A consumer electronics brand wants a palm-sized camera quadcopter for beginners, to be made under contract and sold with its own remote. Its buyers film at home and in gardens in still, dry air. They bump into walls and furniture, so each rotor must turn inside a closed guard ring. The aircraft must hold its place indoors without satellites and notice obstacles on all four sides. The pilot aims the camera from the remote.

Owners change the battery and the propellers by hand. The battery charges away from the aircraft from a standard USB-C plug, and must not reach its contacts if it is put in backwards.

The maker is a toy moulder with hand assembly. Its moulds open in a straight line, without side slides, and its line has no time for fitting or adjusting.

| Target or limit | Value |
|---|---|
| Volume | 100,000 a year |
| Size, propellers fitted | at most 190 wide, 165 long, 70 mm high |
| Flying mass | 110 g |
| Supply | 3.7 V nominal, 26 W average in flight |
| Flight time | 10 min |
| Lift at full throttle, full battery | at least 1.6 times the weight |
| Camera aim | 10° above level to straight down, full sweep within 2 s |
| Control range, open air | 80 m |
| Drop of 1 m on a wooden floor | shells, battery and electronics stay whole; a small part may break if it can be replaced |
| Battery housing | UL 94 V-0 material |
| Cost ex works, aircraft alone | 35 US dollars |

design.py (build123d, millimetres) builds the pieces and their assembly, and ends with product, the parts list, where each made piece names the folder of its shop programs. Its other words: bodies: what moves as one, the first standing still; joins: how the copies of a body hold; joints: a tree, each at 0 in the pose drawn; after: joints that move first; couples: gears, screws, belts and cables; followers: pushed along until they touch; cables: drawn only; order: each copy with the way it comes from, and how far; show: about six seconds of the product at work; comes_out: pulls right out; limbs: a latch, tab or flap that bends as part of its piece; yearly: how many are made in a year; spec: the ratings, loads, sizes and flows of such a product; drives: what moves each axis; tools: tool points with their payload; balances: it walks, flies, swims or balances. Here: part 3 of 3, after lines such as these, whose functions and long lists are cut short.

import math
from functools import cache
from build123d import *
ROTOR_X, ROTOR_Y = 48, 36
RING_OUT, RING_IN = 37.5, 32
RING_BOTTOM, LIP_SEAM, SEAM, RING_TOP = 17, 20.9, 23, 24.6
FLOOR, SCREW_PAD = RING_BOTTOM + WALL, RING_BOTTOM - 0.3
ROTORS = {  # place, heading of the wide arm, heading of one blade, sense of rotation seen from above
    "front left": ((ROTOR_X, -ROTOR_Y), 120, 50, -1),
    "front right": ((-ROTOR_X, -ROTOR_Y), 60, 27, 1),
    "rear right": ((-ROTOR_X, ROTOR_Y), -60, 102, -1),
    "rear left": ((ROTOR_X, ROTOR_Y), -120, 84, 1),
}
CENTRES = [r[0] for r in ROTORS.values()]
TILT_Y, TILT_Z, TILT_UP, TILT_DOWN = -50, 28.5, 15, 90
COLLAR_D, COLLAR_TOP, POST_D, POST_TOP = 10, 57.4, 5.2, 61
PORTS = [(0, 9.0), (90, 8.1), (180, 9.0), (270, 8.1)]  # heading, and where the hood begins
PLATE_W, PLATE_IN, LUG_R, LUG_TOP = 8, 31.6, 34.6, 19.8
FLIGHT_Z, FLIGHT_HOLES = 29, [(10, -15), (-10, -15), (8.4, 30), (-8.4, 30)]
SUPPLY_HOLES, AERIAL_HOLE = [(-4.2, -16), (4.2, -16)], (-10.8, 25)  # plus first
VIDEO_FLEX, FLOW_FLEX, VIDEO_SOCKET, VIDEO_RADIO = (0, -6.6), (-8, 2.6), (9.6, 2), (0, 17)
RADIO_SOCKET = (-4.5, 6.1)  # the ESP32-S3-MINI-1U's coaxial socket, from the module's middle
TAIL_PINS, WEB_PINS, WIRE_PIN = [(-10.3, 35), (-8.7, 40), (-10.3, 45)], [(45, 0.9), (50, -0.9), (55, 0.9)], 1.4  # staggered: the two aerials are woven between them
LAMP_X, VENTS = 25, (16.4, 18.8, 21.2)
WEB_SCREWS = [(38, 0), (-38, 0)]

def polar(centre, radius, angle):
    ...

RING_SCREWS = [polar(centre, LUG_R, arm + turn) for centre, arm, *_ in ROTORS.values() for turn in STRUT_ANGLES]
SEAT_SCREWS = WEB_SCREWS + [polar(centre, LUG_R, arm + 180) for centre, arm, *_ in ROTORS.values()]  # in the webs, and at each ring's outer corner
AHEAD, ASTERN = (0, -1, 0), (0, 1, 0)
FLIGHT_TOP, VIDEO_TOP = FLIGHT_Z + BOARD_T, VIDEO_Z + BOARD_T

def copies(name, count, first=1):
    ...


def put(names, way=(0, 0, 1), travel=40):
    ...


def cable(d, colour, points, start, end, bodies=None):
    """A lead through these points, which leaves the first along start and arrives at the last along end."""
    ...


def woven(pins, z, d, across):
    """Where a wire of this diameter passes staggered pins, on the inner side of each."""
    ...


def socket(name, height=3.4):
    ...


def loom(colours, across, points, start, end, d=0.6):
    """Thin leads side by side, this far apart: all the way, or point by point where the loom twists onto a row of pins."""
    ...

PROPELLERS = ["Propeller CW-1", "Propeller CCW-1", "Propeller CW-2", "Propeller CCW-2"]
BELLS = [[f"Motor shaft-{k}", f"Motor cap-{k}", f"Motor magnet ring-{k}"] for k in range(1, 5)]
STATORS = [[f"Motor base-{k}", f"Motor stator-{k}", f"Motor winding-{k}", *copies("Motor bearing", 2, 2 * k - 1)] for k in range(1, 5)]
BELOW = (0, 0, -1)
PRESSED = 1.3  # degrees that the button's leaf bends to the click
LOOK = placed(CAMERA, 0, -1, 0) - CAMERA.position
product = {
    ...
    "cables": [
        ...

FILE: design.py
        *[lead for way, name in ((1, "left lamp"), (-1, "right lamp")) for lead in loom(("blue", "black"), (0.9, -0.6 * way, 0), [
            (way * LAMP_X, 0, FLOOR + 4.3), (way * 18, 0.3, SEAM + 2), (way * 14.6, 0.3, FLIGHT_TOP + 1), (way * 9, 0.8, FLIGHT_TOP + 7), (way * 4.6, 5, FLIGHT_TOP + 7.6), socket(name)], (-way, 0, 0.5), BELOW)],
        # The control aerial lies along the tail. The WiFi aerial, on a coaxial lead, lies across it and 80 mm away, in the front left ring
        cable(0.6, "white", [(*AERIAL_HOLE, FLIGHT_Z), (-11.4, 26.5, SEAM + 2), (-11, 31, SEAM + 0.6), *woven(TAIL_PINS, SEAM + 0.6, 0.6, (1, 0, 0)), (-9.8, 49.5, SEAM + 0.6)], BELOW, ASTERN),
        cable(0.8, "grey", [Vector(*VIDEO_RADIO, VIDEO_TOP + 2) + Vector(RADIO_SOCKET), (-1, 25.4, VIDEO_TOP + 2.9), (5, 22, VIDEO_TOP + 2.9), (11, 16, VIDEO_TOP + 2.4),
                            (18, 9.5, SEAM), (LAMP_X, 3.6, SEAM - 0.6), (33, 2.2, SEAM - 1.4), (WEB_SCREWS[0][0], 2.8, SEAM - 1.6),
                            *woven(WEB_PINS, SEAM - 2.2, 0.8, (0, 1, 0)), *((*polar(CENTRES[0], LUG_R, a), SEAM - 2.2) for a in (62, 50, 38))], (0.6, 1, 0), (0.6, -0.8, 0)),
    ],
    "order": [
        put("Lower shell-1"),
        put(["Flow camera module-1", "Video board-1", *copies("Status lamp", 2)]),
        put(copies("Video board screw", 2)),
        *[step for k in range(4) for step in (
            {"group": f"motor {k + 1}", "steps": [put(f"Motor mount-{k + 1}"), put(STATORS[k] + BELLS[k]), put(f"Foot-{k + 1}", BELOW), put(copies("Motor screw", 3, 3 * k + 1), BELOW)]},
            put(f"@motor {k + 1}"))],
        {"group": "camera", "steps": [put("Camera front-1"), put("Nose camera module-1", -LOOK), put("Camera back-1", -LOOK), put(copies("Camera screw", 2), -LOOK),
                                      put("Bezel-1", LOOK), put("Window-1", LOOK), put("Tilt damper-1", (1, 0, 0)), put("Tilt gear-1", (1, 0, 0))]},
        put("@camera"), put("Bay wall-1"),
        put("Blade plug-1"), put(copies("Plug screw", 2)),  # its leads were soldered to the flight board on the bench, and the board lies beside the shell
        {"group": "servo", "steps": [put(["Servo case-1", "Servo output-1"]), put("Tilt pinion-1", (1, 0, 0))]},
        {"put": ["@servo"], "path": [[0, 1.6, 0], [0, 0, 40]]},
        {"group": "flight board", "steps": [put("Flight board-1"), put(["Switch body-1", "Switch button-1"]), put("Barometer frame-1"), put("Barometer foam-1"), put(copies("Grommet", 4))]},
        put("@flight board"), put(copies("Flight board screw", 4)),
        {"group": "sensors", "steps": [put("Turret board-1"), put("Receiver spacer-1"), put("Receiver-1"), put(copies("Emitter", 4)),
                                       *[put(f"Emitter hood-{k + 1}", (*polar((0, 0), 1, a), 0), 15) for k, (a, _) in enumerate(PORTS)]]},
        {"group": "top", "steps": [put("Upper shell-1"), put("Power button-1", BELOW), put("Turret base-1"), put("@sensors"), put("Turret cover-1"), put(copies("Turret screw", 2), BELOW)]},
        put("@top", travel=60),
        put([*copies("Ring screw", len(RING_SCREWS + SEAT_SCREWS)), *copies("Shell screw", 4)], BELOW),
        put(PROPELLERS),
        {"group": "pack", "steps": [{"group": "pack board", "steps": [put("Pack board-1"), put("Blade socket-1")]}, {"group": "cell", "steps": [put("Cell-1"), put("Thermistor-1", AHEAD)]},
                                    put("Pack cover-1"), put(["@pack board", "@cell"]), put("Pack lid-1")]},  # cell and board are soldered together first, and go in as a pair
        put("@pack", ASTERN, 100),
    ],
    "show": [
        {"move": {"power button": PRESSED}, "seconds": 0.3},
        {"move": {"power button": 0, **{f"{name} rotor": 360 for name in ROTORS}}, "seconds": 0.9, "steady": True},
        {"move": {"camera tilt": TILT_UP + TILT_DOWN, **{f"{name} rotor": 2160 for name in ROTORS}}, "seconds": 2.4, "steady": True},
        {"move": {"camera tilt": 0, **{f"{name} rotor": 3960 for name in ROTORS}}, "seconds": 2.4, "steady": True},
    ],
    "spec": {"grams": 110, "size": [2 * (ROTOR_X + RING_OUT), 2 * (ROTOR_Y + RING_OUT), POST_TOP], "volts": 3.7, "watts": 26, "run_hours": 0.17},
}
